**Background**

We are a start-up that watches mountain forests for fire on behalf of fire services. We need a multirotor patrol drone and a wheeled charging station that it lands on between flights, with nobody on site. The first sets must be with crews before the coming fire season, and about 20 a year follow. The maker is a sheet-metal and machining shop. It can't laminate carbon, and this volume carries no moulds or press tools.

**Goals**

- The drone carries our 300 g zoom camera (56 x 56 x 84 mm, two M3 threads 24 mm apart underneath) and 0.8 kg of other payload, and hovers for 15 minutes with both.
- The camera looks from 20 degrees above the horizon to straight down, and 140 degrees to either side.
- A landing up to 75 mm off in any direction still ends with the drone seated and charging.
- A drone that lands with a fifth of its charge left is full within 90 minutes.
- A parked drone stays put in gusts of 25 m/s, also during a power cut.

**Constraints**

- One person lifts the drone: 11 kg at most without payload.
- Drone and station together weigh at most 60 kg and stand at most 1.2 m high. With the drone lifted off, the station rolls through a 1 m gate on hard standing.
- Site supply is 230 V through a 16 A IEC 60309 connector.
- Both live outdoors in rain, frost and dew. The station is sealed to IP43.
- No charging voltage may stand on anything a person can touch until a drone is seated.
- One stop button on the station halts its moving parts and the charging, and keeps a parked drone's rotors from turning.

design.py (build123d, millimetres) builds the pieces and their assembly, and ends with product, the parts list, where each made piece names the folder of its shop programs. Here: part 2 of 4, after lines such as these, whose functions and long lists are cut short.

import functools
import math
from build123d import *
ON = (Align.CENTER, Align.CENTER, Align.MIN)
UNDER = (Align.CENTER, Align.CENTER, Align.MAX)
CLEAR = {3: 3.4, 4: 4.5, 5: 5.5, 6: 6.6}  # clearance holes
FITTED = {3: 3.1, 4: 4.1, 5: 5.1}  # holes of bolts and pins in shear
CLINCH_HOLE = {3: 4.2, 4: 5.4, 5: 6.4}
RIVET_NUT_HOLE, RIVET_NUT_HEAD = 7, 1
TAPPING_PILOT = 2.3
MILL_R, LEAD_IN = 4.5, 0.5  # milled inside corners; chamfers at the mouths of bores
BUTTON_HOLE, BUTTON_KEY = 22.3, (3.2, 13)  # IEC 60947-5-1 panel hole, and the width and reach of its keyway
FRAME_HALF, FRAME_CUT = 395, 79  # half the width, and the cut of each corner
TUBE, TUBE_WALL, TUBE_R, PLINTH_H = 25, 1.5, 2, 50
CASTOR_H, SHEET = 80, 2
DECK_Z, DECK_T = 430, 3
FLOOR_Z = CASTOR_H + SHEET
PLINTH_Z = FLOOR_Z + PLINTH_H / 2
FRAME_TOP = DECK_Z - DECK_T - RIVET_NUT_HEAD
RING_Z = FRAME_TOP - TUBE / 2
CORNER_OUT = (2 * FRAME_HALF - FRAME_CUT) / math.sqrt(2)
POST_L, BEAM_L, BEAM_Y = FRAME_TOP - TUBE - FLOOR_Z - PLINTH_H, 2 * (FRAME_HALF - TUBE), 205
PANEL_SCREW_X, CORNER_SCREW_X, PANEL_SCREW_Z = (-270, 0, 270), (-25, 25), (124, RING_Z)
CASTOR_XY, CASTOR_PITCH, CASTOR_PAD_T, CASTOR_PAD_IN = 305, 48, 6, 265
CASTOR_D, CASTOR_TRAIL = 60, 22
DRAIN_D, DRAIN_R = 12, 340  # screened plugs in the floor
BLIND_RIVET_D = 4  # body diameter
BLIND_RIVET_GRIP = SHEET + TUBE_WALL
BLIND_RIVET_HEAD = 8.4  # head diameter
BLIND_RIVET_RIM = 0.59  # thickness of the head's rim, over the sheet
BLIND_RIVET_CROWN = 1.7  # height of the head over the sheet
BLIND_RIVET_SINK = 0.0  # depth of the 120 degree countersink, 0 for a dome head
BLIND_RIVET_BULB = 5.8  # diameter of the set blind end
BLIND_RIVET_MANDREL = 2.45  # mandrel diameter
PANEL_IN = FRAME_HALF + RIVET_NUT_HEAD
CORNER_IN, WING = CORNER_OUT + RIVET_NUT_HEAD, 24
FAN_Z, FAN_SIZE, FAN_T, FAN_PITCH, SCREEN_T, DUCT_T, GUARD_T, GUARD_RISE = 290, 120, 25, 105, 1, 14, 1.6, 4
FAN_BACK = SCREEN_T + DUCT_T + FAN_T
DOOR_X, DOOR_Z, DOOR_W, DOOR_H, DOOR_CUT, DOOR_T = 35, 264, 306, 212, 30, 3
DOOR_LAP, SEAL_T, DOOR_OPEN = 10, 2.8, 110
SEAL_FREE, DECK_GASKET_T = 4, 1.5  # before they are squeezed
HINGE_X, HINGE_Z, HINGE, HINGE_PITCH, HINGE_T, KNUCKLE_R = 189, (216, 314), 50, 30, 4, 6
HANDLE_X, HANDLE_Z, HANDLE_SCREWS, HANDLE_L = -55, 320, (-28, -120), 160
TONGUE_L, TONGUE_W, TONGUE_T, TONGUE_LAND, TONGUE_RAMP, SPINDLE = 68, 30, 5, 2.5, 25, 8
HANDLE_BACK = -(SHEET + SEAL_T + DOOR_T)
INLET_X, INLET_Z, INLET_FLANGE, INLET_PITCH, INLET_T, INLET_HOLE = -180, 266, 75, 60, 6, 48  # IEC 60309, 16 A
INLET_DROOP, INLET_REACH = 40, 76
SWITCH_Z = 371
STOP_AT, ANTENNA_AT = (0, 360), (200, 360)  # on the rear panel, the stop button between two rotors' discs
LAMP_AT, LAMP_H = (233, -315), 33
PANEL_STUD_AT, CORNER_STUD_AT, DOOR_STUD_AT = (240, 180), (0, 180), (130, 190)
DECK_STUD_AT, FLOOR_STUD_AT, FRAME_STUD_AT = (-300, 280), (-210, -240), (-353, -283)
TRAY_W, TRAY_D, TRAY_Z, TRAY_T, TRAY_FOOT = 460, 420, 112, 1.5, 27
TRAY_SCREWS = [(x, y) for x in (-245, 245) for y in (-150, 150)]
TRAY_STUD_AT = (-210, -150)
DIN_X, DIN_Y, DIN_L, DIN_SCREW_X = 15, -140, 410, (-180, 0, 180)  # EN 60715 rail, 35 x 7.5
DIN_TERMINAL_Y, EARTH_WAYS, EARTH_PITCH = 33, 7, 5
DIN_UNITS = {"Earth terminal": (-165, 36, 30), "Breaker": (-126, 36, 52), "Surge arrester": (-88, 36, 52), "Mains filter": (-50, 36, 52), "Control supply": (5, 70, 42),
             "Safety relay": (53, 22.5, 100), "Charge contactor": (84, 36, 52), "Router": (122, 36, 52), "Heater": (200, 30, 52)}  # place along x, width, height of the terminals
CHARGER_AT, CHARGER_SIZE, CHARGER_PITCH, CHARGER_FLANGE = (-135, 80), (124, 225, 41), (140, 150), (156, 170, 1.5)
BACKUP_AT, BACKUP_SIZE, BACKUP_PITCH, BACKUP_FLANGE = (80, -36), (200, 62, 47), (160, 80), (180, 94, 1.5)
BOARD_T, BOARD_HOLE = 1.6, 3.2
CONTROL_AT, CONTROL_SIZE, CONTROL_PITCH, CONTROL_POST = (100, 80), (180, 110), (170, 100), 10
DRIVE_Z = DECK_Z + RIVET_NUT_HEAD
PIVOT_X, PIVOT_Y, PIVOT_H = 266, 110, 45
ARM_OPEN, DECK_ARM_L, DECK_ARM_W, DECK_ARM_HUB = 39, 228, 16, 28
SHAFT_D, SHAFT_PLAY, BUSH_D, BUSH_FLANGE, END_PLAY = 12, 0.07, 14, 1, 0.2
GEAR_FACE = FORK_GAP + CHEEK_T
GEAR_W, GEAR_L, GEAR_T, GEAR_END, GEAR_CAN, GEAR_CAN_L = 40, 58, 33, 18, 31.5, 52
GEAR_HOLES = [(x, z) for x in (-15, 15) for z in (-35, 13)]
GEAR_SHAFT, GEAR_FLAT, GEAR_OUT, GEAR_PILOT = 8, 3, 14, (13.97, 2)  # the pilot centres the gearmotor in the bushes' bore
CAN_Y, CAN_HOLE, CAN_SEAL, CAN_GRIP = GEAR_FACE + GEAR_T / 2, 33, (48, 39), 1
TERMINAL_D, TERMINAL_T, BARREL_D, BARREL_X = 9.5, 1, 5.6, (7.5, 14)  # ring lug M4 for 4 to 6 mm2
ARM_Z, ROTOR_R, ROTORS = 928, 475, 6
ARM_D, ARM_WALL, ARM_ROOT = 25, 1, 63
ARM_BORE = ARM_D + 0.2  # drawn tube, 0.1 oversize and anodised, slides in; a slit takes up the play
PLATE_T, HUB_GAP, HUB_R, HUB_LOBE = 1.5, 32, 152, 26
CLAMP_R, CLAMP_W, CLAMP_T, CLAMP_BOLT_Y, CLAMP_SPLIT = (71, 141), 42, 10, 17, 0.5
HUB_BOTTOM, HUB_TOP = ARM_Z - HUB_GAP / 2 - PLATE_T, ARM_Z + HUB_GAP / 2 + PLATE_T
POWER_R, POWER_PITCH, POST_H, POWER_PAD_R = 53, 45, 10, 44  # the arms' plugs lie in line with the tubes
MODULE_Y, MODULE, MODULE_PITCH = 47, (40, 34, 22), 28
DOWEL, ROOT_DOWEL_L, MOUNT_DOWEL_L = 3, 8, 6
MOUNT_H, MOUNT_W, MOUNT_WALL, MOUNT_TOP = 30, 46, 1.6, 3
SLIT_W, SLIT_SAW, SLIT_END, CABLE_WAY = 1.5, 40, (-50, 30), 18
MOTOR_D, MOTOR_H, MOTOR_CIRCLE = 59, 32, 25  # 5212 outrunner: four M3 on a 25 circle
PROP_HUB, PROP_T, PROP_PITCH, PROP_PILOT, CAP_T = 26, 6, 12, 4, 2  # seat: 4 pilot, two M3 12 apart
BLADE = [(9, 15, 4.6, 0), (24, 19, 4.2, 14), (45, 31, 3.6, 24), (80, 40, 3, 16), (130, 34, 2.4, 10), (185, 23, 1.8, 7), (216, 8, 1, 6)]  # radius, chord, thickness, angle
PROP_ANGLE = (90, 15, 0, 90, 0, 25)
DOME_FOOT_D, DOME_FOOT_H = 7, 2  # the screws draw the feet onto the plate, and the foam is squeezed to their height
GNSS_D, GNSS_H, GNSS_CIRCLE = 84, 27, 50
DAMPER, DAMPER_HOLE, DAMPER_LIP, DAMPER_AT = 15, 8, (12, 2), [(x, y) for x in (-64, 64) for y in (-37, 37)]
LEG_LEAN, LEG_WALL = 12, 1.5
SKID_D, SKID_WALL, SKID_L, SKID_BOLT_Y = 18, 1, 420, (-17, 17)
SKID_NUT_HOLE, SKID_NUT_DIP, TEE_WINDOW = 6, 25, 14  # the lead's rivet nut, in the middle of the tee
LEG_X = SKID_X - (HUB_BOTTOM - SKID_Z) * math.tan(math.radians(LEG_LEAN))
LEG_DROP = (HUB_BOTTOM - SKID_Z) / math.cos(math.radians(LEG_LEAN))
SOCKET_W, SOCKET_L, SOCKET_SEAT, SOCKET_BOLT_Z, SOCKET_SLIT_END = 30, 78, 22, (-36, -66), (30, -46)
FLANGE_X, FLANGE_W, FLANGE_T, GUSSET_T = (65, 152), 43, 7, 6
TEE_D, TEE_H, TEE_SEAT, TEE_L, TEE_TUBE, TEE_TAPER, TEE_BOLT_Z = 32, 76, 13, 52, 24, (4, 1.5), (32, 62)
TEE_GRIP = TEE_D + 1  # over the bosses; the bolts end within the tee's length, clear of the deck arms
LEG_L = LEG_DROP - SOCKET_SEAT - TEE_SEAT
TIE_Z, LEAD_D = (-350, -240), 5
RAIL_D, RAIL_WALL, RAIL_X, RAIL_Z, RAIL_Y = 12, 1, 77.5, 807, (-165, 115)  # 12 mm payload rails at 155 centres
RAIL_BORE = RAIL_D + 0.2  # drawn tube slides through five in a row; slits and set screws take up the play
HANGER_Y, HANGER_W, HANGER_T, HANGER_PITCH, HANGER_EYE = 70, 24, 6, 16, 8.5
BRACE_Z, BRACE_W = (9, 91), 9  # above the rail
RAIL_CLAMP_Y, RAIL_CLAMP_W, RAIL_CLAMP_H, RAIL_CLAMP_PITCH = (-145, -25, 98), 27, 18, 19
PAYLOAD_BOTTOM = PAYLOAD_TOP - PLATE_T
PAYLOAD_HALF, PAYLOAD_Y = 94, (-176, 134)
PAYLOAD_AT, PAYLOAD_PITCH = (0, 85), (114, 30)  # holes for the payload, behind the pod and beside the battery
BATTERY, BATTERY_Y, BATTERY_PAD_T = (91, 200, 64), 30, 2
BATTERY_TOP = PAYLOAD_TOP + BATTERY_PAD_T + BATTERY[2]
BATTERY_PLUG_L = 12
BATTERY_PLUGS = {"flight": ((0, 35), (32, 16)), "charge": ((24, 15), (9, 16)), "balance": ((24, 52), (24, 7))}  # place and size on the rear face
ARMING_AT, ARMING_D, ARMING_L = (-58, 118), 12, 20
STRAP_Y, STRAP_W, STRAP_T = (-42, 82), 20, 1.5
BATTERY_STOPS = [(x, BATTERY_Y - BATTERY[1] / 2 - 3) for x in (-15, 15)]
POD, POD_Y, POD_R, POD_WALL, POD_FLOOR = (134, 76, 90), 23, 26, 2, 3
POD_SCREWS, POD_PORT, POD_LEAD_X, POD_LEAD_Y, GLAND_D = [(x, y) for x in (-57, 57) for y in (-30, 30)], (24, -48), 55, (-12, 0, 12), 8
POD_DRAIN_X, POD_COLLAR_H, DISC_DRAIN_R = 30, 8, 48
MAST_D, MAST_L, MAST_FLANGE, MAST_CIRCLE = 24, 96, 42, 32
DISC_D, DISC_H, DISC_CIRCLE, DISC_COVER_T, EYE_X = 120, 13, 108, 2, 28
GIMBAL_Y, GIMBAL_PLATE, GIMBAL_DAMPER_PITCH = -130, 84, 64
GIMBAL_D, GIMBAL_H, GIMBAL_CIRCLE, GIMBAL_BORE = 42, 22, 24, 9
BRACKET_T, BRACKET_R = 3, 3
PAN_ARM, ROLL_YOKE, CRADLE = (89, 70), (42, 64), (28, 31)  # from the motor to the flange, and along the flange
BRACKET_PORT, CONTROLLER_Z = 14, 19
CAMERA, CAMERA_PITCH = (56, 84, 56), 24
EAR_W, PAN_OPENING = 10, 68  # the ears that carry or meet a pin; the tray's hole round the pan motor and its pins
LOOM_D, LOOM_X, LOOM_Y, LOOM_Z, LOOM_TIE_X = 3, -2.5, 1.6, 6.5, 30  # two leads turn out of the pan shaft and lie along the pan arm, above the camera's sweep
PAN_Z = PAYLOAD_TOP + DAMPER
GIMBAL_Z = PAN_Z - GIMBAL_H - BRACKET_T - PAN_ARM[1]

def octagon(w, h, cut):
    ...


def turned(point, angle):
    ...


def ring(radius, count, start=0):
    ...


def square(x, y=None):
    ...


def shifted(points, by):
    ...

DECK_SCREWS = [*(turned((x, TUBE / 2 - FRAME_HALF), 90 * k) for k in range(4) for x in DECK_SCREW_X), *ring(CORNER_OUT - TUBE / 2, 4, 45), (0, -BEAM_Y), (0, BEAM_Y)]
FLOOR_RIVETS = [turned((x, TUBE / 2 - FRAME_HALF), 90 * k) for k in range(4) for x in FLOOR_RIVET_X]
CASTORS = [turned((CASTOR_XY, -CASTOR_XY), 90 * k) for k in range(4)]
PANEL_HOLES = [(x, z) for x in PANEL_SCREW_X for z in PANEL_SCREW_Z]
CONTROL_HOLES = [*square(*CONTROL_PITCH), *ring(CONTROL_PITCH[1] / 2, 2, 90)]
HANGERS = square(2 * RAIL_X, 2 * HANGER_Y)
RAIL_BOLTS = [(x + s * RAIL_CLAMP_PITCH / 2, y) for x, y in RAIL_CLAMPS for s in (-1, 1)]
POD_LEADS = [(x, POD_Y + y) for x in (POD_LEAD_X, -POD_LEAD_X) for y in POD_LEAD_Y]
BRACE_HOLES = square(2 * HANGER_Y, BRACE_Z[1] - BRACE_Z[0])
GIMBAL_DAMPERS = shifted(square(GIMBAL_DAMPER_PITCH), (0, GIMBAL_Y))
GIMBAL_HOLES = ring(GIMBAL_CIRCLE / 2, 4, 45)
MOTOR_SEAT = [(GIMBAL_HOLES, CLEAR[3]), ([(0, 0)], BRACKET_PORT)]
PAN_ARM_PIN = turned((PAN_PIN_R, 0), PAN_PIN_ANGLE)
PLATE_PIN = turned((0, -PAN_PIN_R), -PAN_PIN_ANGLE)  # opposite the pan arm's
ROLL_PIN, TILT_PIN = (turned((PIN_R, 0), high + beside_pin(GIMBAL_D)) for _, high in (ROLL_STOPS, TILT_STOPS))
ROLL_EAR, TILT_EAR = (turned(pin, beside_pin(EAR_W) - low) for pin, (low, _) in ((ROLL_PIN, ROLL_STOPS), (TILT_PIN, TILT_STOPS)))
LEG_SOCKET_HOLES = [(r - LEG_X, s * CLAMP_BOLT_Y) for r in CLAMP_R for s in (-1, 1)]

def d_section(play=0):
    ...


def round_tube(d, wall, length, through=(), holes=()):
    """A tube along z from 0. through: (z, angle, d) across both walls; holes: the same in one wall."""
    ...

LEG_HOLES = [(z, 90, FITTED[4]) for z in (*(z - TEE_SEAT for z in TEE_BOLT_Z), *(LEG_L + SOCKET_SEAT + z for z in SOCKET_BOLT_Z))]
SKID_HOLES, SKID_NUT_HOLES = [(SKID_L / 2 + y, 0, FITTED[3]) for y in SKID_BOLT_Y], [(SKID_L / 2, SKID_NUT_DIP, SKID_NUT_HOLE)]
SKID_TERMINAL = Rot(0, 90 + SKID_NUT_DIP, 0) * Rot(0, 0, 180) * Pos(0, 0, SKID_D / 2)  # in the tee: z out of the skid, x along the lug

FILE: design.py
# Drone: landing gear. Socket, leg and tee have z along the leg.

def make_leg_socket():
    inner, outer = (x - LEG_X for x in FLANGE_X)
    flange = [turned(p, -LEG_LEAN) for p in ((outer, -FLANGE_T), (outer, 0), (inner, 0), (inner, -FLANGE_T))]
    foot = [(-SOCKET_W / 2, -SOCKET_L), (SOCKET_W / 2, -SOCKET_L)]
    neck = [(x, -FLANGE_T / math.cos(math.radians(LEG_LEAN)) - x * math.tan(math.radians(LEG_LEAN))) for x, _ in foot]
    with BuildPart() as socket:
        with BuildSketch(Plane.XZ):
            Polygon(*flange, align=None)
        extrude(amount=FLANGE_W / 2, both=True)
        with BuildSketch(Plane.XZ) as side:
            Polygon(*flange, neck[0], *foot, neck[1], align=None)
            fillet([side.vertices().sort_by_distance((*p, 0))[0] for p in neck], 6.5)
        extrude(amount=SOCKET_W / 2, both=True)
        with BuildSketch(Plane.XZ):
            Polygon(flange[3], foot[0], (0, -SOCKET_W), neck[0], align=None)
        extrude(amount=GUSSET_T / 2, both=True)
        with Locations((0, 0, -SOCKET_SEAT)):
            Cylinder(ARM_BORE / 2, SOCKET_L, align=UNDER, mode=Mode.SUBTRACT)
        chamfer(socket.faces().sort_by(Axis.Z)[0].inner_wires()[0].edges(), LEAD_IN)
        with BuildSketch(Plane.XZ):
            with Locations(SOCKET_SLIT_END):
                Circle(SLIT_SAW / 2)
                Rectangle(SLIT_SAW, SOCKET_L, align=(Align.CENTER, Align.MAX))
        extrude(amount=SLIT_W / 2, both=True, mode=Mode.SUBTRACT)  # the cross bolts pinch the leg
        with Locations(*[Pos(0, 0, z) * Rot(90, 0, 0) for z in SOCKET_BOLT_Z]):
            Cylinder(FITTED[4] / 2, FLANGE_W, mode=Mode.SUBTRACT)
        with Locations(*[Rot(0, LEG_LEAN, 0) * Pos(*p) for p in LEG_SOCKET_HOLES]):
            Cylinder(1.5, FLANGE_T, align=UNDER, mode=Mode.SUBTRACT)  # M3
    return socket.part


def make_leg():
    return round_tube(ARM_D, LEG_WALL, LEG_L, through=LEG_HOLES)


def make_skid_tee():
    """Insulates the skid from the leg."""
    end, shoulder = TEE_L / 2, TEE_L / 2 - TEE_TAPER[0]
    with BuildPart() as tee:
        with BuildSketch(Plane.XZ):
            Polygon((0, 0), (TEE_TUBE / 2 - 1, 0), (TEE_D / 2, TEE_SEAT), (TEE_D / 2, TEE_H - 4), (TEE_D / 2 - 1.5, TEE_H), (0, TEE_H), align=None)
        revolve(axis=Axis.Z)
        with BuildSketch():
            Polygon((0, -end), (TEE_TUBE / 2 - TEE_TAPER[1], -end), (TEE_TUBE / 2, -shoulder), (TEE_TUBE / 2, shoulder), (TEE_TUBE / 2 - TEE_TAPER[1], end), (0, end), align=None)
        revolve(axis=Axis.Y)
        with BuildSketch(Plane.YZ):
            Polygon((1 - shoulder, 0), (shoulder - 1, 0), (shoulder - 1, TEE_TUBE / 2 + 1), (TEE_D / 2 - 2, TEE_BOLT_Z[0] - 6), (2 - TEE_D / 2, TEE_BOLT_Z[0] - 6), (1 - shoulder, TEE_TUBE / 2 + 1), align=None)
        extrude(amount=1.5, both=True)  # ribs
        for places, d, length in (([Pos(0, 0, z) * Rot(90, 0, 0) for z in TEE_BOLT_Z], 4, TEE_GRIP), ([Pos(0, y, 0) * Rot(0, 90, 0) for y in SKID_BOLT_Y], 3, TEE_TUBE + 1)):
            with Locations(*places):
                Cylinder(d + 1, length)
                Cylinder(CLEAR[d] / 2, length, mode=Mode.SUBTRACT)
        with Locations((0, 0, TEE_SEAT)):
            Cylinder(ARM_D / 2 + 0.15, TEE_H, align=ON, mode=Mode.SUBTRACT)
        with Locations((0, 0, TEE_H)):
            Cone(ARM_D / 2, ARM_D / 2 + 0.7, 0.7, align=UNDER, mode=Mode.SUBTRACT)
        Cylinder(SKID_D / 2 + 0.15, TEE_L, rotation=(90, 0, 0), mode=Mode.SUBTRACT)
        with Locations(SKID_TERMINAL):
            Cylinder(TEE_WINDOW / 2, SKID_D, mode=Mode.SUBTRACT)  # for the rivet nut and its tool
        with Locations(SKID_TERMINAL * Pos(0, 0, RIVET_NUT_HEAD / 2)):
            Box(TEE_D, BARREL_D + 2, SKID_D, align=(Align.MIN, Align.CENTER, Align.MIN), mode=Mode.SUBTRACT)  # keeps the lug from turning
    return tee.part


def make_skid():
    return round_tube(SKID_D, SKID_WALL, SKID_L, through=SKID_HOLES, holes=SKID_NUT_HOLES)  # half-hard brass: each skid is one pole of the charge


# Drone: payload

def make_rail_hanger():
    height = HUB_BOTTOM - RAIL_Z
    with BuildPart() as hanger:
        with BuildSketch(Plane.XZ) as side:
            with Locations((0, -HANGER_EYE)):
                Rectangle(HANGER_W, height + HANGER_EYE, align=(Align.CENTER, Align.MIN))
            fillet(side.vertices().group_by(Axis.Y)[0], 4)
            with Locations((0, height / 2 - 1)):
                SlotOverall(height - 26, HANGER_W - 10, rotation=90, mode=Mode.SUBTRACT)
            Circle(RAIL_BORE / 2, mode=Mode.SUBTRACT)
        extrude(amount=HANGER_T / 2, both=True)
        chamfer([e for e in hanger.edges().filter_by(GeomType.CIRCLE) if e.is_closed], LEAD_IN)
        with Locations(*[(s * HANGER_PITCH / 2, 0, height) for s in (-1, 1)]):
            Hole(1.5, 9)  # M3
        with Locations(*[Pos(HANGER_W / 2, 0, z) * Rot(0, 90, 0) for z in BRACE_Z]):
            Hole(1.5, 7)  # M3
        Cylinder(1.5, HANGER_W, rotation=(0, 90, 0), align=ON, mode=Mode.SUBTRACT)  # M3 set screw
    return hanger.part


def make_hanger_brace():
    """A cross between two hangers, which takes the battery's load fore and aft."""
    with BuildPart() as brace:
        with BuildSketch():
            for end in BRACE_HOLES[2:]:
                SlotCenterPoint((0, 0), end, BRACE_W)
            with Locations(*BRACE_HOLES):
                Circle(CLEAR[3] / 2, mode=Mode.SUBTRACT)
        extrude(amount=PLATE_T)
    return brace.part


def make_payload_rail():
    return round_tube(RAIL_D, RAIL_WALL, RAIL_Y[1] - RAIL_Y[0])


def make_rail_clamp():
    with BuildPart() as clamp:
        Box(CLAMP_T, RAIL_CLAMP_W, RAIL_CLAMP_H)
        Cylinder(RAIL_BORE / 2, CLAMP_T, rotation=(0, 90, 0), mode=Mode.SUBTRACT)
        chamfer(clamp.edges().filter_by(GeomType.CIRCLE), LEAD_IN)
        Box(CLAMP_T, RAIL_CLAMP_W, SLIT_W, align=(Align.CENTER, Align.MIN, Align.CENTER), mode=Mode.SUBTRACT)
        with GridLocations(0, RAIL_CLAMP_PITCH, 1, 2):
            Hole(CLEAR[3] / 2)
    return clamp.part


def make_payload_tray():
    with BuildPart() as tray:
        with BuildSketch() as plan:
            Polygon(*shifted(octagon(2 * PAYLOAD_HALF, PAYLOAD_Y[1] - PAYLOAD_Y[0], 20), (0, sum(PAYLOAD_Y) / 2)), align=None)
            fillet(plan.vertices(), 6)
            for points, d in ((RAIL_BOLTS + BATTERY_STOPS + shifted(POD_SCREWS, (0, POD_Y)) + shifted(square(*PAYLOAD_PITCH), PAYLOAD_AT), CLEAR[3]), (GIMBAL_DAMPERS, DAMPER_HOLE), ([(0, GIMBAL_Y)], PAN_OPENING),
                              (POD_LEADS, GLAND_D), ([ARMING_AT], ARMING_D + 0.2)):
                with Locations(*points):
                    Circle(d / 2, mode=Mode.SUBTRACT)
            with Locations(*[(s * (BATTERY[0] + STRAP_T) / 2, y) for s in (-1, 1) for y in STRAP_Y]):
                SlotCenterToCenter(STRAP_W, 4, rotation=90, mode=Mode.SUBTRACT)
        extrude(amount=PLATE_T)
    return tray.part


def make_battery_pad():
    with BuildPart() as pad:
        with BuildSketch():
            RectangleRounded(BATTERY[0] - 6, BATTERY[1] - 6, 6)
        extrude(amount=BATTERY_PAD_T)
    return pad.part


def pod_body(inset, floor):
    with BuildPart() as body:
        Box(POD[0] - 2 * inset, POD[1] - 2 * inset, POD[2] - floor, align=UNDER)
        fillet(body.edges().filter_by(Axis.Y).group_by(Axis.Z)[0], POD_R - inset)
        fillet([e for e in body.edges() if abs(e.center().Y) > POD[1] / 2 - inset - 0.1 and e.center().Z < -1], 6 - inset)
    return body.part


def make_charge_pod():
    with BuildPart() as pod:
        add(pod_body(0, 0))
        add(pod_body(POD_WALL, POD_FLOOR), mode=Mode.SUBTRACT)
        for x, y in POD_SCREWS:
            with Locations((x, y + math.copysign(1.5, y), 0)):
                Box(8, 11, 12, align=UNDER)
        with Locations(*POD_SCREWS):
            Hole(TAPPING_PILOT / 2, 10)
        with Locations(Pos(0, *POD_PORT) * Rot(0, 90, 0)):
            Cylinder(GLAND_D / 2, 2 * POD[0], mode=Mode.SUBTRACT)  # for the charge leads
        with Locations((0, 0, POD_FLOOR - POD[2])):
            Cylinder(MAST_D / 2 - 1, POD_COLLAR_H, align=ON)  # water leaves by the drains, and not down the mast
        for points, d in ((ring(MAST_CIRCLE / 2, 3, 270) + ring(POD_DRAIN_X, 2), CLEAR[3]), ([(0, 0)], MAST_D - 6)):
            with Locations(*[(*p, POD_FLOOR - POD[2]) for p in points]):
                Hole(d / 2, POD_COLLAR_H)
    return pod.part


def make_sensor_mast():
    stem, disc, top = MAST_D / 2, DISC_D / 2, DISC_H - MAST_L
    with BuildPart() as mast:
        with BuildSketch(Plane.XZ) as half:
            Polygon((stem - 3, 0), (stem - 3, top + 6), (stem + 5, top - 2), (disc - 2, top - 2), (disc - 2, -MAST_L), (disc, -MAST_L), (disc, top - 2), (disc - 2, top),
                    (stem + 8, top), (stem, top + 10), (stem, -16), (MAST_FLANGE / 2, -10), (MAST_FLANGE / 2, 0), align=None)
        revolve(axis=Axis.Z)
        with Locations(*[(*p, -MAST_L) for p in ring(DISC_CIRCLE / 2, 3, 90)]):
            Cylinder(4.6, DISC_H - 1.5, align=ON)
            Cylinder(TAPPING_PILOT / 2, 9, align=ON, mode=Mode.SUBTRACT)
        with Locations(*ring(MAST_CIRCLE / 2, 3, 270)):
            Hole(TAPPING_PILOT / 2, 9)
    return mast.part


def make_sensor_cover():
    with BuildPart() as cover:
        with BuildSketch():
            Circle(DISC_D / 2)
            for points, d in ((ring(DISC_CIRCLE / 2, 3, 90) + ring(DISC_DRAIN_R, 3, 30), CLEAR[3]), (ring(EYE_X, 2), 13)):
                with Locations(*points):
                    Circle(d / 2, mode=Mode.SUBTRACT)
        extrude(amount=DISC_COVER_T)
    return cover.part


def make_gimbal_plate():
    with BuildPart() as plate:
        with BuildSketch():
            RectangleRounded(GIMBAL_PLATE, GIMBAL_PLATE, 10)
            for points, d in ((square(GIMBAL_DAMPER_PITCH), DAMPER_HOLE), ([PLATE_PIN], CLEAR[3]), *MOTOR_SEAT):
                with Locations(*points):
                    Circle(d / 2, mode=Mode.SUBTRACT)
        extrude(amount=PLATE_T)
    return plate.part


def gimbal_bracket(reach, rise, *holes, base_holes=(), ears=()):
    """An angle that sits on a motor at the origin; holes: (points, d) in its flange, about the point that lies rise above the base; ears: the base's, then the flange's."""
    mid, end = BRACKET_T / 2, GIMBAL_D / 2
    with BuildPart() as bracket:
        with BuildSketch(Plane.XZ):
            with BuildLine():
                FilletPolyline((-end, mid), (reach + mid, mid), (reach + mid, BRACKET_T + rise + end), radius=BRACKET_R + mid)
            trace(line_width=BRACKET_T)
        extrude(amount=end, both=True)
        fillet(bracket.edges().filter_by(Axis.Z).group_by(Axis.X)[0] + bracket.edges().filter_by(Axis.X).group_by(Axis.Z)[-1], end - 1)
        for face, tip in zip((Plane.XY, Plane.YZ.offset(reach).shift_origin((reach, 0, BRACKET_T + rise))), ears):
            with BuildSketch(face):
                SlotCenterPoint((tip[0] / 2, tip[1] / 2), tip, EAR_W)
            extrude(amount=BRACKET_T)
        for points, d in (*MOTOR_SEAT, *base_holes):
            with Locations(*[(*p, BRACKET_T) for p in points]):
                Hole(d / 2, BRACKET_T)
        for points, d in holes:
            with Locations(*[Pos(reach, y, BRACKET_T + rise + z) * Rot(0, -90, 0) for y, z in points]):
                Hole(d / 2, BRACKET_T)
    return bracket.part


def make_pan_arm():
    return gimbal_bracket(*PAN_ARM, *MOTOR_SEAT, ([(ROLL_PIN[0], -ROLL_PIN[1])], CLEAR[3]), base_holes=[([PAN_ARM_PIN], CLEAR[3])])


def make_roll_yoke():
    pin = (-TILT_PIN[0], TILT_PIN[1])
    return gimbal_bracket(*ROLL_YOKE, *MOTOR_SEAT, ([pin], CLEAR[3]), ears=(ROLL_EAR, pin))


def make_camera_cradle():
    return gimbal_bracket(*CRADLE, (ring(CAMERA_PITCH / 2, 2), CLEAR[3]), ears=(TILT_EAR,))


# Standard parts

@functools.cache
def make_screw(kind, d, length):
    """ISO 4762 cap, ISO 7380 button, ISO 10642 countersunk, ISO 4026 set or tapping screw."""
    r, tip = d / 2, 0.12 * d
    head = {"cap": [(r, 0), ({3: 2.75, 4: 3.5, 5: 4.25, 6: 5}.get(d), 0), ({3: 2.75, 4: 3.5, 5: 4.25, 6: 5}.get(d), d), (0, d)],
            "button": [(r, 0), (0.95 * d, 0), (0.95 * d, 0.1 * d), (0.75 * d, 0.38 * d), (0.42 * d, 0.55 * d), (0, 0.55 * d)],
            "tapping": [(r, 0), (0.95 * d, 0), (0.95 * d, 0.45 * d), (0.62 * d, 0.83 * d), (0, 0.83 * d)],
            "countersunk": [(r, -0.62 * d), (1.12 * d, 0), (0, 0)], "set": [(r, 0), (0, 0)]}[kind]
    with BuildPart() as screw:
        with BuildSketch(Plane.XZ):
            Polygon((0, -length), (r - tip, -length), (r, tip - length), *head, align=None)
        revolve(axis=Axis.Z)
        with BuildSketch(Plane.XY.offset(head[-1][1])):
            RegularPolygon(0.36 * d if kind != "set" else 0.28 * d, 6)
        extrude(amount=-0.35 * d, mode=Mode.SUBTRACT)
    return screw.part


def hexagon(flats, height, bore, collar=0):
    with BuildPart() as nut:
        with BuildSketch():
            RegularPolygon(flats / 2, 6, major_radius=False)
        extrude(amount=height)
        if collar:
            Cylinder(0.46 * flats, height + collar, align=ON)
        Cylinder(bore / 2, 4 * height, mode=Mode.SUBTRACT)
    return nut.part


@functools.cache
def make_lock_nut(d):
    return hexagon({3: 5.5, 4: 7, 5: 8}[d], {3: 2.4, 4: 3.2, 5: 4.7}[d], d, {3: 1.6, 4: 1.8, 5: 1.5}[d])  # ISO 10511


def stepped(*steps, bore=0):
    """Round steps (d, z from, z to) on one axis."""
    with BuildPart() as part:
        for d, low, high in steps:
            with Locations((0, 0, low)):
                Cylinder(d / 2, high - low, align=ON)
        if bore:
            Cylinder(bore / 2, 1000, mode=Mode.SUBTRACT)
    return part.part


@functools.cache
def make_clinch_nut(d):
    return stepped((CLINCH_HOLE[d], -0.9, 0), ({3: 6.3, 4: 7.9, 5: 8.7}[d], 0, 2 if d > 3 else 1.5), bore=d)


def make_rivet_nut():
    with BuildPart() as nut:
        add(stepped((10, 0, RIVET_NUT_HEAD), (RIVET_NUT_HOLE, -16.5, 0)))
        with Locations((0, 0, RIVET_NUT_HEAD)):
            Hole(2.5, 16.5)  # closed end
    return nut.part


def make_skid_rivet_nut():
    return stepped((9, 0, RIVET_NUT_HEAD), (SKID_NUT_HOLE, -8, 0), bore=4)  # as set


def make_spring_pin(length):
    with BuildPart() as pin:  # ISO 8752, as driven in
        add(stepped((DOWEL, 0, length), bore=DOWEL - 1.2))
        Box(0.4, DOWEL, length, align=(Align.CENTER, Align.MIN, Align.MIN), mode=Mode.SUBTRACT)
    return pin.part


def make_ring_lug():
    with BuildPart() as lug:
        with BuildSketch():
            Circle(TERMINAL_D / 2)
            Rectangle(BARREL_X[0] + 1, 0.85 * BARREL_D, align=(Align.MIN, Align.CENTER))
            Circle(2.15, mode=Mode.SUBTRACT)
        extrude(amount=TERMINAL_T)
        with BuildSketch(Plane.YZ.offset(BARREL_X[0])):
            with Locations((0, BARREL_D / 2)):
                Circle(BARREL_D / 2)
                Circle(BARREL_D / 2 - TERMINAL_T, mode=Mode.SUBTRACT)
        extrude(amount=BARREL_X[1] - BARREL_X[0])
    return lug.part


def make_drain_plug():
    with BuildPart() as plug:
        add(stepped((DRAIN_D + 4, -1.5, 0), (DRAIN_D, 0, SHEET), (DRAIN_D + 3, SHEET, SHEET + 1)))
        with GridLocations(1.6, 0, 5, 1):
            Box(0.8, 7, 4 * SHEET, mode=Mode.SUBTRACT)
    return plug.part


def make_pivot_bush():
    with BuildPart() as bush:
        add(stepped((20, 0, BUSH_FLANGE), (BUSH_D, -8, 0), bore=SHAFT_D))
        chamfer(bush.faces().sort_by(Axis.Z)[0].outer_wire().edges(), LEAD_IN)
    return bush.part


def make_blind_rivet_body():
    bore, back = BLIND_RIVET_MANDREL / 2, -BLIND_RIVET_GRIP
    with BuildPart() as body:
        with BuildSketch(Plane.XZ):
            with BuildLine():
                Polyline((BLIND_RIVET_HEAD / 2, BLIND_RIVET_RIM), (BLIND_RIVET_HEAD / 2, 0), (BLIND_RIVET_D / 2, -BLIND_RIVET_SINK), (BLIND_RIVET_D / 2, back))
                Spline((BLIND_RIVET_D / 2, back), (BLIND_RIVET_BULB / 2, back - 0.4 * BLIND_RIVET_D), (0.54 * BLIND_RIVET_D, back - BLIND_RIVET_D), tangents=((1, 0), (-0.2, -1)))  # swollen by the mandrel
                Polyline((0.54 * BLIND_RIVET_D, back - BLIND_RIVET_D), (bore, back - BLIND_RIVET_D), (bore, BLIND_RIVET_CROWN))
                ThreePointArc((bore, BLIND_RIVET_CROWN), (0.32 * BLIND_RIVET_HEAD, BLIND_RIVET_RIM + 0.72 * (BLIND_RIVET_CROWN - BLIND_RIVET_RIM)), (BLIND_RIVET_HEAD / 2, BLIND_RIVET_RIM))
            make_face()
        revolve(axis=Axis.Z)
    return body.part


def make_blind_rivet_mandrel():
    top, tail = 0.3 * BLIND_RIVET_CROWN, -BLIND_RIVET_GRIP - BLIND_RIVET_D
    with BuildPart() as mandrel:
        with Locations((0, 0, (top + tail) / 2)):
            Cylinder(BLIND_RIVET_MANDREL / 2, top - tail)  # broken off inside the head
        with Locations((0, 0, tail - 0.2 * BLIND_RIVET_D)):
            Cylinder(0.46 * BLIND_RIVET_D, 0.4 * BLIND_RIVET_D)
        fillet(mandrel.edges().group_by(Axis.Z)[0], 0.25 * BLIND_RIVET_D)
    return mandrel.part


# Bought units of the station

def make_castor_plate():
    with BuildPart() as plate:
        with BuildSketch():
            RectangleRounded(60, 60, 5)
            with Locations(*square(CASTOR_PITCH)):
                Circle(3.1, mode=Mode.SUBTRACT)
        extrude(amount=-2)
        Cylinder(18, 5.8, align=UNDER)  # upper race
        Cylinder(4, 12, align=UNDER)  # king pin
    return plate.part


def make_castor_fork():
    axle = (-CASTOR_TRAIL, CASTOR_D / 2 - CASTOR_H)
    with BuildPart() as fork:
        with BuildSketch(Plane.XZ):
            with Locations(axle):
                Circle(8)
            with Locations((-8, -14)):
                Rectangle(56, 8)
            make_hull()
        extrude(amount=14.5, both=True)
        with Locations((0, 0, -12)):
            Box(2 * CASTOR_D, 25, CASTOR_H, align=UNDER, mode=Mode.SUBTRACT)
            Cylinder(20, 6, align=ON)  # lower race
        Cylinder(4.1, 26, mode=Mode.SUBTRACT)
        with Locations(Pos(axle[0], 0, axle[1]) * Rot(90, 0, 0)):
            Cylinder(3, 34)
            with Locations((0, 0, 16), (0, 0, -16)):
                Cylinder(5.5, 3)
        with BuildSketch(Plane.XZ):  # brake pedal
            Polygon((-34, -10), (-50, -14), (-72, -26), (-71, -28), (-49, -16), (-34, -12), align=None)
        extrude(amount=11, both=True)
    return fork.part


def make_castor_wheel():
    with BuildPart() as wheel:
        with Locations(Pos(-CASTOR_TRAIL, 0, CASTOR_D / 2 - CASTOR_H) * Rot(90, 0, 0)):
            Cylinder(CASTOR_D / 2, 22)
            fillet(wheel.edges().filter_by(GeomType.CIRCLE), 3.5)
            with Locations((0, 0, 11), (0, 0, -11)):
                Cylinder(0.34 * CASTOR_D, 10, mode=Mode.SUBTRACT)
            Cylinder(7.5, 24.6)
            Cylinder(3.1, 30, mode=Mode.SUBTRACT)
    return wheel.part


def make_hinge_leaf(moving):
    """About the pin, which lies along y; the leaves lie on z = -KNUCKLE_R."""
    side, middle = -1 if moving else 1, 20
    with BuildPart() as leaf:
        with BuildSketch(Plane.XY.offset(-KNUCKLE_R)) as plan:
            with Locations((side * HINGE / 4, 0)):
                Rectangle(HINGE / 2, HINGE)
            fillet(plan.vertices().group_by(Axis.X)[0 if moving else -1], 5)
            with Locations(*[(side * HINGE_PITCH / 2, s * HINGE_PITCH / 2) for s in (-1, 1)]):
                Circle(CLEAR[5] / 2, mode=Mode.SUBTRACT)
        extrude(amount=HINGE_T)
        Cylinder(KNUCKLE_R - 0.1, HINGE, rotation=(90, 0, 0))
        if moving:
            with Locations((0, (HINGE + middle) / 2, 0), (0, -(HINGE + middle) / 2, 0)):
                Box(2 * KNUCKLE_R + 1, HINGE + 0.2, 3 * KNUCKLE_R, mode=Mode.SUBTRACT)
            with Locations(Rot(0, -DOOR_OPEN, 0)):
                Box(11, middle - 2, 2 * (KNUCKLE_R - HINGE_T), align=(Align.MIN, Align.CENTER, Align.CENTER))  # stop
            Cylinder(2.55, HINGE, rotation=(90, 0, 0), mode=Mode.SUBTRACT)
        else:
            Box(2 * KNUCKLE_R + 3, middle, 3 * KNUCKLE_R, mode=Mode.SUBTRACT)
            Cylinder(2.5, HINGE, rotation=(90, 0, 0))
    return leaf.part


def make_handle_housing():
    with BuildPart() as housing:
        with BuildSketch():
            with Locations((0, 21 - HANDLE_L / 2)):
                SlotOverall(HANDLE_L, 34, rotation=90)
        extrude(amount=7)
        chamfer(housing.edges().group_by(Axis.Z)[-1], 1.5)
        Cylinder(11, -HANDLE_BACK - 0.2, align=UNDER)
        Cylinder(6.05, 40, mode=Mode.SUBTRACT)
        with Locations(*[(0, z) for z in HANDLE_SCREWS]):
            Cylinder(2, 5.5, align=ON, mode=Mode.SUBTRACT)
    return housing.part


def make_handle_lever():
    with BuildPart() as lever:
        with BuildSketch(Plane.XY.offset(7.2)):
            with Locations((0, -50)):
                SlotOverall(124, 22, rotation=90)
        extrude(amount=9)
        fillet(lever.edges().group_by(Axis.Z)[-1], 3)
        with Locations((0, -98, 16.2)):
            Cylinder(7, 1.5, align=ON)  # lock barrel
            Box(1.6, 8, 5, mode=Mode.SUBTRACT)
        with Locations((0, 0, HANDLE_BACK)):
            Cylinder(6, 8 - HANDLE_BACK, align=ON)
            Box(SPINDLE, SPINDLE, TONGUE_T - 0.3, align=UNDER)
            Cylinder(3, 20, mode=Mode.SUBTRACT)
    return lever.part


INLET_AXIS = Pos(0, -3, INLET_T) * Rot(INLET_DROOP, 0, 0)


def make_mains_inlet():
    with BuildPart() as inlet:
        with Locations(INLET_AXIS * Pos(0, 0, -25)):
            Cylinder(25, INLET_REACH + 25, align=ON)
        split(bisect_by=Plane.XY.offset(1))
        with Locations((0, 6, 0)):
            Box(50, 56, 22, align=ON)  # the knee over the terminals
        with BuildSketch():
            RectangleRounded(INLET_FLANGE, INLET_FLANGE, 7)
            with Locations(*square(INLET_PITCH)):
                Circle(CLEAR[4] / 2, mode=Mode.SUBTRACT)
        extrude(amount=INLET_T)
        Cylinder(INLET_HOLE / 2 - 1, 24, align=UNDER)
        with Locations(INLET_AXIS * Pos(0, 0, INLET_REACH)):
            Cylinder(21.75, 34, align=UNDER, mode=Mode.SUBTRACT)
    return inlet.part


def make_mains_connector():
    with BuildPart() as connector:
        Cylinder(32, 46, align=ON)
        fillet(connector.edges().group_by(Axis.Z)[-1], 9)
        with PolarLocations(34.5, 8, 22.5):
            Cylinder(4, 30, align=ON, mode=Mode.SUBTRACT)  # grips
        Cylinder(21.75, 33, align=UNDER)
        with Locations(Pos(0, 12, 16) * Rot(0, 90, 0)):
            Cylinder(8, 38, align=ON)  # cord gland
    return connector.part


def make_button_body(bezel, height):
    with BuildPart() as body:
        add(stepped((bezel, 0, height), (22, -14, 0)))
        Box(BUTTON_KEY[0] - 0.3, BUTTON_KEY[1] - 0.3, SHEET - 0.3, align=(Align.CENTER, Align.MIN, Align.MAX))
        Hole(7.1)
    return body.part


def make_button_nut():
    return hexagon(27, 5, 22)


def make_contact_block(poles=2):
    with BuildPart() as block:
        with Locations((0, 0, -14)):
            Box(30, 38, 33, align=UNDER)
        with Locations((0, 0, -47)):
            with GridLocations(24 / poles, 24, poles, 2):
                Cylinder(3, 3, mode=Mode.SUBTRACT)  # terminals
    return block.part


def make_switch_knob():
    with BuildPart() as knob:
        add(stepped((30, 4.2, 9), (14, -13, 5)))
        with Locations((0, 0, 9)):
            Box(9, 30, 13, align=ON)
        fillet(knob.edges().group_by(Axis.Z)[-1], 2)
    return knob.part


def make_stop_head():
    with BuildPart() as head:
        add(stepped((40, 18, 34), (14, -6, 19)))
        fillet(head.edges().group_by(Axis.Z)[-1], 8)
    return head.part

def make_status_lamp():
    with BuildPart() as lamp:
        add(stepped((30, 0, LAMP_H - 14), (22, -20, 0)))
        with Locations((0, 0, LAMP_H)):
            Sphere(21)
    return lamp.part


def make_station_antenna():
    with BuildPart() as antenna:
        add(stepped((48, 0, 16), (22, -14, 0)))
        fillet(antenna.edges().group_by(Axis.Z)[-1], 7)
    return antenna.part


def make_fan_frame():
    with BuildPart() as frame:
        with BuildSketch():
            RectangleRounded(FAN_SIZE, FAN_SIZE, 6)
            Circle(57.8, mode=Mode.SUBTRACT)
            with Locations(*square(FAN_PITCH)):
                Circle(2.15, mode=Mode.SUBTRACT)
        extrude(amount=FAN_T)
        Cylinder(21, 3.4, align=ON)
        for angle in (0, 90):
            Box(FAN_SIZE - 2, 4.4, 3.4, rotation=(0, 0, angle), align=ON)
    return frame.part


def make_fan_rotor():
    with BuildPart() as rotor:
        with Locations((0, 0, 14)):
            Cylinder(21, 20.6)
            with PolarLocations(36, 7):
                Box(37, 22, 1.5, rotation=(48, 0, 0))
    return rotor.part


def make_fan_guard():
    knee = 65
    with BuildPart() as guard:
        with BuildSketch(Plane.XY.offset(GUARD_RISE)):
            for radius in range(56, 0, -8):
                Circle(radius + GUARD_T / 2)
                Circle(radius - GUARD_T / 2, mode=Mode.SUBTRACT)
            for angle in (45, 135):
                Rectangle(2 * knee, 2 * GUARD_T, rotation=angle)
        extrude(amount=GUARD_T)
        with PolarLocations(knee, 4, 45):
            Box(GUARD_T, 2 * GUARD_T, GUARD_RISE + GUARD_T, align=ON)
            Box(8, 2 * GUARD_T, GUARD_T, align=(Align.MIN, Align.CENTER, Align.MIN))
        with Locations(*square(FAN_PITCH)):
            Cylinder(CLEAR[4] / 2 + GUARD_T, GUARD_T, align=ON)
            Hole(CLEAR[4] / 2)
    return guard.part


def make_fan_screen():
    with BuildPart() as screen:
        with BuildSketch():
            RectangleRounded(FAN_SIZE, FAN_SIZE, 6)
            with GridLocations(2.5, 0, 39, 1):
                Rectangle(0.8, 112, mode=Mode.SUBTRACT)
            with Locations(*square(FAN_PITCH)):
                Circle(CLEAR[4] / 2, mode=Mode.SUBTRACT)
        extrude(amount=SCREEN_T)
    return screen.part


def make_charger():
    w, l, h = CHARGER_SIZE
    with BuildPart() as charger:
        Box(w, l, h, align=ON)
        with Locations((0, -l / 2, h)):
            Box(w, 34, 26, mode=Mode.SUBTRACT)  # step of the terminals
        with Locations((0, 8.5 - l / 2, h - 13)):
            with GridLocations(12, 0, 8, 1):
                Box(1.5, 15, 8, align=ON)
        with Locations((0, -20, h)):
            with GridLocations(10, 0, 9, 1):
                Box(4, 90, 2, mode=Mode.SUBTRACT)  # vents
        with Locations((0, 72, h)):
            Cylinder(30, 2, mode=Mode.SUBTRACT)  # fan grille
        Box(*CHARGER_FLANGE, align=ON)
        with Locations(*square(*CHARGER_PITCH)):
            Hole(CLEAR[4] / 2)
    return charger.part


def make_backup_battery():
    with BuildPart() as battery:
        Box(*BACKUP_SIZE, align=ON)
        Box(*BACKUP_FLANGE, align=ON)
        with Locations(*square(*BACKUP_PITCH)):
            Hole(CLEAR[4] / 2)
    return battery.part


def make_din_rail():
    with BuildPart() as rail:
        with BuildSketch(Plane.YZ):
            Polygon((-13.5, 0), (13.5, 0), (13.5, 6.5), (17.5, 6.5), (17.5, 7.5), (12.5, 7.5), (12.5, 1), (-12.5, 1), (-12.5, 7.5), (-17.5, 7.5), (-17.5, 6.5), (-13.5, 6.5), align=None)
        extrude(amount=DIN_L / 2, both=True)
        with Locations(*[(x, 0, 1) for x in DIN_SCREW_X]):
            Hole(CLEAR[4] / 2)
    return rail.part


def make_din_unit(name):
    _, width, shoulder = DIN_UNITS[name]
    pitch, ways = (EARTH_PITCH, EARTH_WAYS) if name == "Earth terminal" else (width / 2, 2)
    with BuildPart() as unit:
        with Locations((0, 0, 3.5)):
            Box(width, 86, shoulder - 3.5, align=ON)
            Box(width, 45, shoulder + 14, align=ON)
            Box(width, 30, 4, align=ON, mode=Mode.SUBTRACT)
        with Locations((0, 0, 7)):
            Box(width, 35, 1, mode=Mode.SUBTRACT)  # the foot's clip on the rail
        with Locations((0, 0, shoulder)):
            with GridLocations(pitch, 2 * DIN_TERMINAL_Y, ways, 2):
                Cylinder(2, 2, mode=Mode.SUBTRACT)  # terminals
        if name == "Breaker":
            with Locations((0, 6, shoulder + 17)):
                Box(width - 8, 6, 10, align=ON)
    return unit.part


def make_gearmotor():
    """About the pivot, as the fork."""
    with BuildPart() as motor:
        with BuildSketch(Plane.XZ.offset(-GEAR_FACE)):
            with Locations((0, GEAR_END)):
                RectangleRounded(GEAR_W, GEAR_L, 3, align=(Align.CENTER, Align.MAX))
        extrude(amount=-GEAR_T)
        with Locations((0, CAN_Y, GEAR_END - GEAR_L)):
            Cylinder(GEAR_CAN / 2, GEAR_CAN_L, align=UNDER)
            Cylinder(6, GEAR_CAN_L + 4, align=UNDER)
        with Locations(Pos(0, GEAR_FACE, 0) * Rot(90, 0, 0)):
            Cylinder(GEAR_PILOT[0] / 2, GEAR_PILOT[1], align=ON)
            Cylinder(GEAR_SHAFT / 2 + 0.05, 50, mode=Mode.SUBTRACT)
            with Locations(*GEAR_HOLES):
                Cylinder(2, 6, align=UNDER, mode=Mode.SUBTRACT)
    return motor.part


def make_gearmotor_shaft():
    with BuildPart() as shaft:
        add(stepped((GEAR_SHAFT, GEAR_FACE - 1, GEAR_FACE + 24)))
        with BuildSketch(Plane.XY.offset(GEAR_FACE - GEAR_OUT)):
            add(d_section())
        extrude(amount=GEAR_OUT)
    return shaft.part


def make_module(size, sockets=True):
    """A cased electronic unit with a socket in each end."""
    with BuildPart() as module:
        with BuildSketch():
            RectangleRounded(size[0], size[1], 2)
        extrude(amount=size[2])
        chamfer(module.edges().group_by(Axis.Z)[-1], 0.8)
        if sockets:
            with Locations(*[(0, s * size[1] / 2, size[2] / 2) for s in (-1, 1)]):
                Box(0.6 * size[0], 1.6, 0.4 * size[2], mode=Mode.SUBTRACT)
    return module.part


# Bought units of the drone

def make_motor_base():
    with BuildPart() as base:
        with BuildSketch():
            Circle(24.5)
            with PolarLocations(24.5, 4, 45):
                Circle(8.3, mode=Mode.SUBTRACT)
        extrude(amount=4)
        Cylinder(10, MOTOR_H - 8, align=ON)  # bearing tube
        with Locations(*ring(MOTOR_CIRCLE / 2, 4)):
            Cylinder(1.5, 4, align=ON, mode=Mode.SUBTRACT)
        Cylinder(5.1, MOTOR_H, align=ON, mode=Mode.SUBTRACT)
    return base.part


def make_motor_windings():
    with BuildPart() as stator:
        add(stepped((52, 8.5, 20.5), (50, 5, 24), bore=20))
        with PolarLocations(21, 12):
            Box(15, 2, 2 * MOTOR_H, mode=Mode.SUBTRACT)  # twelve slots
    return stator.part


def make_motor_bell():
    with BuildPart() as bell:
        with BuildSketch(Plane.XZ):
            Polygon((0, 0.5), (5, 0.5), (5, 25), (26.25, 25), (26.25, 4.5), (MOTOR_D / 2, 4.5), (MOTOR_D / 2, 25.5), (27.5, 27), (11, 28), (9, MOTOR_H),
                    (PROP_PILOT / 2, MOTOR_H), (PROP_PILOT / 2, MOTOR_H + 5), (0, MOTOR_H + 5), align=None)
        revolve(axis=Axis.Z)
        with BuildSketch(Plane.XY.offset(24.5)):
            with PolarLocations(17.8, 6, 30):
                RectangleRounded(11, 11, 3)
        extrude(amount=4, mode=Mode.SUBTRACT)  # air windows
        with Locations(*[(*p, MOTOR_H) for p in ring(PROP_PITCH / 2, 2, 90)]):
            Hole(1.5, 5)
    return bell.part


def make_propeller(hand):
    with BuildPart() as blade:
        for radius, chord, thick, angle in BLADE:
            with BuildSketch(Plane.YZ.offset(radius)):
                nose, back, tail, belly = shifted([turned(p, hand * angle) for p in ((chord / 2, 0), (0, 0.6 * thick), (-chord / 2, 0), (0, -0.4 * thick))], (0, PROP_T / 2))
                with BuildLine():
                    ThreePointArc(nose, back, tail)
                    ThreePointArc(tail, belly, nose)
                make_face()
        loft()
    with BuildPart() as propeller:
        Cylinder(PROP_HUB / 2, PROP_T, align=ON)
        with PolarLocations(0, 2):
            add(blade.part)
        Hole(PROP_PILOT / 2)
        with Locations(*ring(PROP_PITCH / 2, 2, 90)):
            Hole(1.6)
    return propeller.part


def make_gnss_antenna():
    with BuildPart() as antenna:
        Cone(GNSS_D / 2, GNSS_D / 2 - 3, GNSS_H, align=ON)
        fillet(antenna.edges().group_by(Axis.Z)[-1], 5)
        with Locations(*ring(GNSS_CIRCLE / 2, 3)):
            Cylinder(1.5, 7, align=ON, mode=Mode.SUBTRACT)
    return antenna.part


def make_damper():
    """A hollow silicone ball, whose lips are pulled through the holes of two plates."""
    lip_d, lip_t = DAMPER_LIP
    with BuildPart() as damper:
        add(stepped(*[(lip_d, z, z + lip_t) for z in (-PLATE_T - lip_t, 0, DAMPER - lip_t, DAMPER + PLATE_T)], (DAMPER_HOLE, -PLATE_T, DAMPER + PLATE_T)))
        with Locations((0, 0, DAMPER / 2)):
            Sphere(DAMPER / 2 - 0.1)
            Sphere(DAMPER / 2 - 1.5, mode=Mode.SUBTRACT)
        Hole(2)
    return damper.part


def make_power_module():
    with BuildPart() as module:
        add(make_module(MODULE, sockets=False))
        with Locations(*ring(MODULE_PITCH / 2, 2)):
            Cylinder(1.5, 6, align=ON, mode=Mode.SUBTRACT)
    return module.part


def make_gimbal_stator():
    with BuildPart() as stator:
        add(stepped((GIMBAL_D, 0, 8), (34, 8, 15), bore=GIMBAL_BORE + 3.2))
        with Locations(*GIMBAL_HOLES):
            Cylinder(1.5, 5.5, align=ON, mode=Mode.SUBTRACT)
    return stator.part


def make_gimbal_rotor():
    with BuildPart() as rotor:
        add(stepped((GIMBAL_D, 8.3, GIMBAL_H)))
        Cylinder(17.2, 15.2, align=ON, mode=Mode.SUBTRACT)
        add(stepped((GIMBAL_BORE + 3, 1, 16)))  # hollow shaft
        Hole(GIMBAL_BORE / 2)
        with Locations(*[(*p, GIMBAL_H) for p in GIMBAL_HOLES]):
            Hole(1.5, 5.5)
    return rotor.part


def make_camera():
    w, l, h = CAMERA
    with BuildPart() as camera:
        with BuildSketch(Plane.XZ.offset(-l / 2)):
            RectangleRounded(w, h, 7)
        extrude(amount=l - 16)
        chamfer(camera.edges().group_by(Axis.Y)[-1], 3)
        with Locations(Rot(90, 0, 0)):
            Cylinder(23, l / 2, align=ON)
            with Locations((0, 0, l / 2)):
                Cylinder(19, 5, align=UNDER, mode=Mode.SUBTRACT)  # lens hood
        with Locations(*[(*p, -h / 2) for p in ring(CAMERA_PITCH / 2, 2, 90)]):
            Cylinder(1.5, 6, align=ON, mode=Mode.SUBTRACT)
    return camera.part


def make_eye(size):
    """A downward sensor with its lens."""
    with BuildPart() as eye:
        Box(*size, align=ON)
        Cylinder(6, DISC_COVER_T + 1, align=UNDER)
    return eye.part


def make_battery():
    with BuildPart() as battery:
        with BuildSketch(Plane.XZ):
            RectangleRounded(BATTERY[0], BATTERY[2], 4, align=(Align.CENTER, Align.MIN))
        extrude(amount=BATTERY[1] / 2, both=True)
        for (x, z), (width, height) in BATTERY_PLUGS.values():
            with Locations((x, (BATTERY[1] + BATTERY_PLUG_L) / 2, z)):
                Box(width, BATTERY_PLUG_L, height)  # each with its mate in it
    return battery.part


def make_battery_strap():
    height = BATTERY_TOP - PAYLOAD_BOTTOM
    with BuildPart() as strap:
        with BuildSketch(Plane.XZ):
            with Locations((0, height / 2)):
                RectangleRounded(BATTERY[0] + 2 * STRAP_T, height + 2 * STRAP_T, 1 + STRAP_T)
                RectangleRounded(BATTERY[0], height, 1, mode=Mode.SUBTRACT)
        extrude(amount=STRAP_W / 2, both=True)
    return strap.part


def make_grommet(hole, bore, panel=PLATE_T):
    flange = hole + (4 if hole > GLAND_D else 3)
    return stepped((flange, -1.5, 0), (hole, 0, panel), (flange, panel, panel + 1.5), bore=bore)


def make_cable_bush(panel):
    return stepped((BRACKET_PORT + 3, 0, 1), (BRACKET_PORT - 0.1, 0.3 - panel, 0), bore=GIMBAL_BORE)


def make_skid_cap():
    with BuildPart() as cap:
        add(stepped((SKID_D, 0, 4), (SKID_D - 2 * SKID_WALL - 2, -12, 0)))
        fillet(cap.edges().group_by(Axis.Z)[-1], 3)
        with Locations(*[(0, 0, z) for z in (-4, -7, -10)]):
            Cylinder(SKID_D / 2 - SKID_WALL + 0.3, 1)  # ribs, which the bore folds over
    return cap.part


def make_cable_tie():
    with BuildPart() as tie:
        with BuildSketch():
            Circle(ARM_D / 2 + 1)
            with Locations((ARM_D / 2 + LEAD_D / 2, 0)):
                RectangleRounded(LEAD_D + 3, LEAD_D + 3, 2.5)
                RectangleRounded(LEAD_D + 1, LEAD_D + 1, 1.5, mode=Mode.SUBTRACT)
            Circle(ARM_D / 2, mode=Mode.SUBTRACT)
        extrude(amount=2.5)
    return tie.part


def make_loom_tie():
    edge, side, top = GIMBAL_D / 2, LOOM_Y + LOOM_D / 2, LOOM_Z + LOOM_D / 2
    held = [(-edge, 0), (edge, 0), (edge, BRACKET_T), (side, top), (-side, top), (-edge, BRACKET_T)]
    with BuildPart() as tie:
        with BuildSketch(Plane.YZ):
            Polygon(*held, align=None)
            offset(amount=1)
            Polygon(*held, align=None, mode=Mode.SUBTRACT)
        extrude(amount=2.5)
    return tie.part


# Where everything lies

FLIP = Rot(180, 0, 0)
SIDES = [Rot(0, 0, 90 * k) for k in range(4)]  # front, right, rear, left
CORNERS = [side * Rot(0, 0, 45) for side in SIDES]
WALLS = [side * Pos(0, -PANEL_IN, 0) * Rot(90, 0, 0) for side in SIDES]
CORNER_WALLS = [corner * Pos(0, -CORNER_IN, 0) * Rot(90, 0, 0) for corner in CORNERS]
FRONT, REAR = WALLS[0], WALLS[2]
DOOR_IN = FRONT * Pos(0, 0, SHEET + SEAL_T)
DOOR_OUT = DOOR_IN * Pos(0, 0, DOOR_T)
HINGES = [DOOR_OUT * Pos(HINGE_X, z, KNUCKLE_R) for z in HINGE_Z]
HANDLE = DOOR_OUT * Pos(HANDLE_X, HANDLE_Z)
INLET = FRONT * Pos(INLET_X, INLET_Z, SHEET)
CONNECTOR = INLET * INLET_AXIS * Pos(0, 0, INLET_REACH)
SWITCH = CORNER_WALLS[0] * Pos(0, SWITCH_Z, SHEET)
STOP, ANTENNA = (REAR * Pos(*p, SHEET) for p in (STOP_AT, ANTENNA_AT))
LAMP = Pos(*LAMP_AT, DECK_Z)
FAN_WALLS = [WALLS[k] * Pos(0, FAN_Z) for k in (1, 3)]
FANS = [FAN_WALLS[0] * Pos(0, 0, FAN_T - FAN_BACK) * FLIP, FAN_WALLS[1] * Pos(0, 0, -FAN_BACK)]  # exhaust, intake
REED = FRONT * Pos(0, DOOR_Z + DOOR_H / 2 - 2) * FLIP * Rot(0, 0, 90)
CASTOR_AT = [Pos(x, y, CASTOR_H) * Rot(0, 0, 180 * (x > 0)) for x, y in CASTORS]
CONTROL_Z = TRAY_Z - TRAY_T + CONTROL_POST
HALVES = [Rot(0, 0, 0), Rot(0, 0, 180)]  # right, left
PIVOTS = [(half * Pos(PIVOT_X, s * PIVOT_Y, DRIVE_Z + PIVOT_H), s) for half in HALVES for s in (-1, 1)]
UNITS = [pivot * Rot(0, 0, 90 - 90 * s) for pivot, s in PIVOTS]
DECK_ARMS = [pivot * Rot(0, ARM_OPEN, 0) for pivot, s in PIVOTS]
SHAFTS = [pivot * Rot(-90 * s, 0, 0) for pivot, s in PIVOTS]
ARMS = [Rot(0, 0, 60 * k) * Pos(0, 0, ARM_Z) for k in range(ROTORS)]
MOUNTS = [arm * Pos(ROTOR_R, 0, 0) for arm in ARMS]
MOTORS = [mount * Pos(0, 0, MOUNT_H / 2) for mount in MOUNTS]
BELLS = [motor * Rot(0, 0, PROP_ANGLE[k] - 60 * k) for k, motor in enumerate(MOTORS)]
POWER_Z = HUB_BOTTOM + PLATE_T + POST_H
DOME_Z = HUB_TOP + DOME_FOOT_H
LEGS = [half * Pos(LEG_X, 0, HUB_BOTTOM) * Rot(0, -LEG_LEAN, 0) for half in HALVES]
TEES = [leg * Pos(0, 0, -LEG_DROP) for leg in LEGS]
SKID_TERMINALS = [tee * SKID_TERMINAL for tee in TEES]
HANGER_AT = [Pos(x, y, RAIL_Z) * Rot(0, 0, 180 * (x < 0)) for x, y in HANGERS]
BRACES = [half * Pos(RAIL_X + HANGER_W / 2, 0, RAIL_Z + sum(BRACE_Z) / 2) * Rot(0, 90, 0) * Rot(0, 0, 90) for half in HALVES]
POD_AT = Pos(0, POD_Y, PAYLOAD_BOTTOM)
MAST = POD_AT * Pos(0, 0, -POD[2])
DISC = MAST * Pos(0, 0, -MAST_L)
BALANCER = POD_AT * Pos(0, POD[1] / 2 - POD_WALL, -38) * Rot(90, 0, 0) * Rot(0, 0, 90)
PAN = Pos(0, GIMBAL_Y, PAN_Z) * FLIP * Rot(0, 0, -90)
ROLL = PAN * Pos(PAN_ARM[0], 0, GIMBAL_H + BRACKET_T + PAN_ARM[1]) * Rot(0, -90, 0) * Rot(0, 0, 90)
TILT = ROLL * Pos(ROLL_YOKE[0], 0, GIMBAL_H + BRACKET_T + ROLL_YOKE[1]) * Rot(0, -90, 0) * Rot(0, 0, -90)
ON_PAN, ON_ROLL, ON_TILT = (motor * Pos(0, 0, GIMBAL_H) for motor in (PAN, ROLL, TILT))
CAMERA_AT = Pos(ROLL_YOKE[0] - GIMBAL_H - BRACKET_T - CRADLE[1], GIMBAL_Y, GIMBAL_Z)  # off the roll axis, to balance the tilt motor
HERE = Location()


def up(frames, points, z):
    """Places on the points of each frame, at height z."""
    return [frame * Pos(*p, z) for frame in (frames if isinstance(frames, list) else [frames]) for p in points]


def down(frames, points, z):
    return [place * FLIP for place in up(frames, points, z)]


CENTRE = [(0, 0)]
CORNER_HOLES = [(x, z) for x in CORNER_SCREW_X for z in PANEL_SCREW_Z]
CHARGER_SCREWS = shifted(square(*CHARGER_PITCH), CHARGER_AT)
BACKUP_SCREWS = shifted(square(*BACKUP_PITCH), BACKUP_AT)
DIN_SCREWS = [(DIN_X + x, DIN_Y) for x in DIN_SCREW_X]
ALONG_X, ALONG_Y, AGAINST_Y = Rot(0, 90, 0), Rot(-90, 0, 0), Rot(90, 0, 0)
EARTHED = {  # each sheet, the place of its stud, and its thickness
    "Electrical tray-1": (Pos(*TRAY_STUD_AT, TRAY_Z - TRAY_T), TRAY_T), "Floor-1": (Pos(*FLOOR_STUD_AT, CASTOR_H), SHEET), "Door-1": (DOOR_OUT * Pos(*DOOR_STUD_AT) * FLIP, DOOR_T),
    **{name: (wall * Pos(*CORNER_STUD_AT, SHEET) * FLIP, SHEET) for name, wall in zip(("Switch panel-1", "Corner panel-1", "Corner panel-2", "Corner panel-3"), CORNER_WALLS)},
    **{name: (wall * Pos(*PANEL_STUD_AT, SHEET) * FLIP, SHEET) for name, wall in zip(("Front panel-1", "Vent panel-1", "Rear panel-1", "Vent panel-2"), WALLS)},
    "Deck-1": (Pos(*DECK_STUD_AT, DECK_Z) * FLIP, DECK_T)}
FRAME_STUD = Pos(*FRAME_STUD_AT, FLOOR_Z + CASTOR_PAD_T)

STATION = {
    "Plinth rail": up(SIDES, [(0, TUBE / 2 - FRAME_HALF)], PLINTH_Z),
    "Plinth corner": up(CORNERS, [(0, TUBE / 2 - CORNER_OUT)], PLINTH_Z),
    "Top rail": up(SIDES, [(0, TUBE / 2 - FRAME_HALF)], RING_Z),
    "Top corner": up(CORNERS, [(0, TUBE / 2 - CORNER_OUT)], RING_Z),
    "Post": [p * ALONG_X for p in up(HERE, square(2 * FRAME_HALF - TUBE, 2 * BEAM_Y), FLOOR_Z + PLINTH_H + POST_L / 2)],
    "Deck beam": up(HERE, ring(BEAM_Y, 2, -90), RING_Z),
    "Castor pad": up(SIDES, CENTRE, FLOOR_Z),
    "Rivet nut": up(WALLS, PANEL_HOLES, -RIVET_NUT_HEAD) + up(CORNER_WALLS, CORNER_HOLES, -RIVET_NUT_HEAD) + up(HERE, DECK_SCREWS, FRAME_TOP),
    "Floor": [Pos(0, 0, CASTOR_H)],
    "Floor rivet": down(HERE, FLOOR_RIVETS, CASTOR_H), "Rivet mandrel": down(HERE, FLOOR_RIVETS, CASTOR_H),
    "Floor nut": down(HERE, TRAY_SCREWS, CASTOR_H), "Drain plug": up(HERE, ring(DRAIN_R, 4), CASTOR_H),
    "Panel gasket": up(WALLS, [(0, z) for z in PANEL_SCREW_Z], -RIVET_NUT_HEAD), "Corner gasket": up(CORNER_WALLS, [(0, z) for z in PANEL_SCREW_Z], -RIVET_NUT_HEAD),
    "Castor plate": CASTOR_AT, "Castor fork": CASTOR_AT, "Castor wheel": CASTOR_AT,
    "Castor screw": down(CASTOR_AT, square(CASTOR_PITCH), -2),
    "Electrical tray": [HERE],
    "Tray screw": up(HERE, TRAY_SCREWS, FLOOR_Z + TRAY_T),
    "Tray nut": down(HERE, DIN_SCREWS + CHARGER_SCREWS + BACKUP_SCREWS, TRAY_Z - TRAY_T),
    "DIN rail": [Pos(DIN_X, DIN_Y, TRAY_Z)],
    "DIN rail screw": up(HERE, DIN_SCREWS, TRAY_Z + 1),
    **{name: [Pos(x, DIN_Y, TRAY_Z)] for name, (x, *_) in DIN_UNITS.items()},
    "Charger": [Pos(*CHARGER_AT, TRAY_Z)],
    "Charger screw": up(HERE, CHARGER_SCREWS, TRAY_Z + CHARGER_FLANGE[2]),
    "Backup battery": [Pos(*BACKUP_AT, TRAY_Z)],
    "Backup screw": up(HERE, BACKUP_SCREWS, TRAY_Z + BACKUP_FLANGE[2]),
    "Board standoff": up(Pos(*CONTROL_AT), CONTROL_HOLES, TRAY_Z - TRAY_T),
    "Controller board": [Pos(*CONTROL_AT, CONTROL_Z)],
    "Board screw": up(Pos(*CONTROL_AT), CONTROL_HOLES, CONTROL_Z + BOARD_T),
    "Earth stud": [stud for stud, _ in EARTHED.values()], "Frame earth stud": [FRAME_STUD],
    "Earth nut": [stud * Pos(0, 0, under) for stud, under in (*EARTHED.values(), (FRAME_STUD, 1))],
    "Front panel": [FRONT], "Rear panel": [REAR], "Vent panel": WALLS[1::2], "Switch panel": CORNER_WALLS[:1], "Corner panel": CORNER_WALLS[1:],
    "Panel screw": up(WALLS, PANEL_HOLES, SHEET) + up(CORNER_WALLS, CORNER_HOLES, SHEET),
    "Door": [DOOR_IN], "Door seal": [DOOR_IN * Pos(0, 0, -SEAL_FREE)],
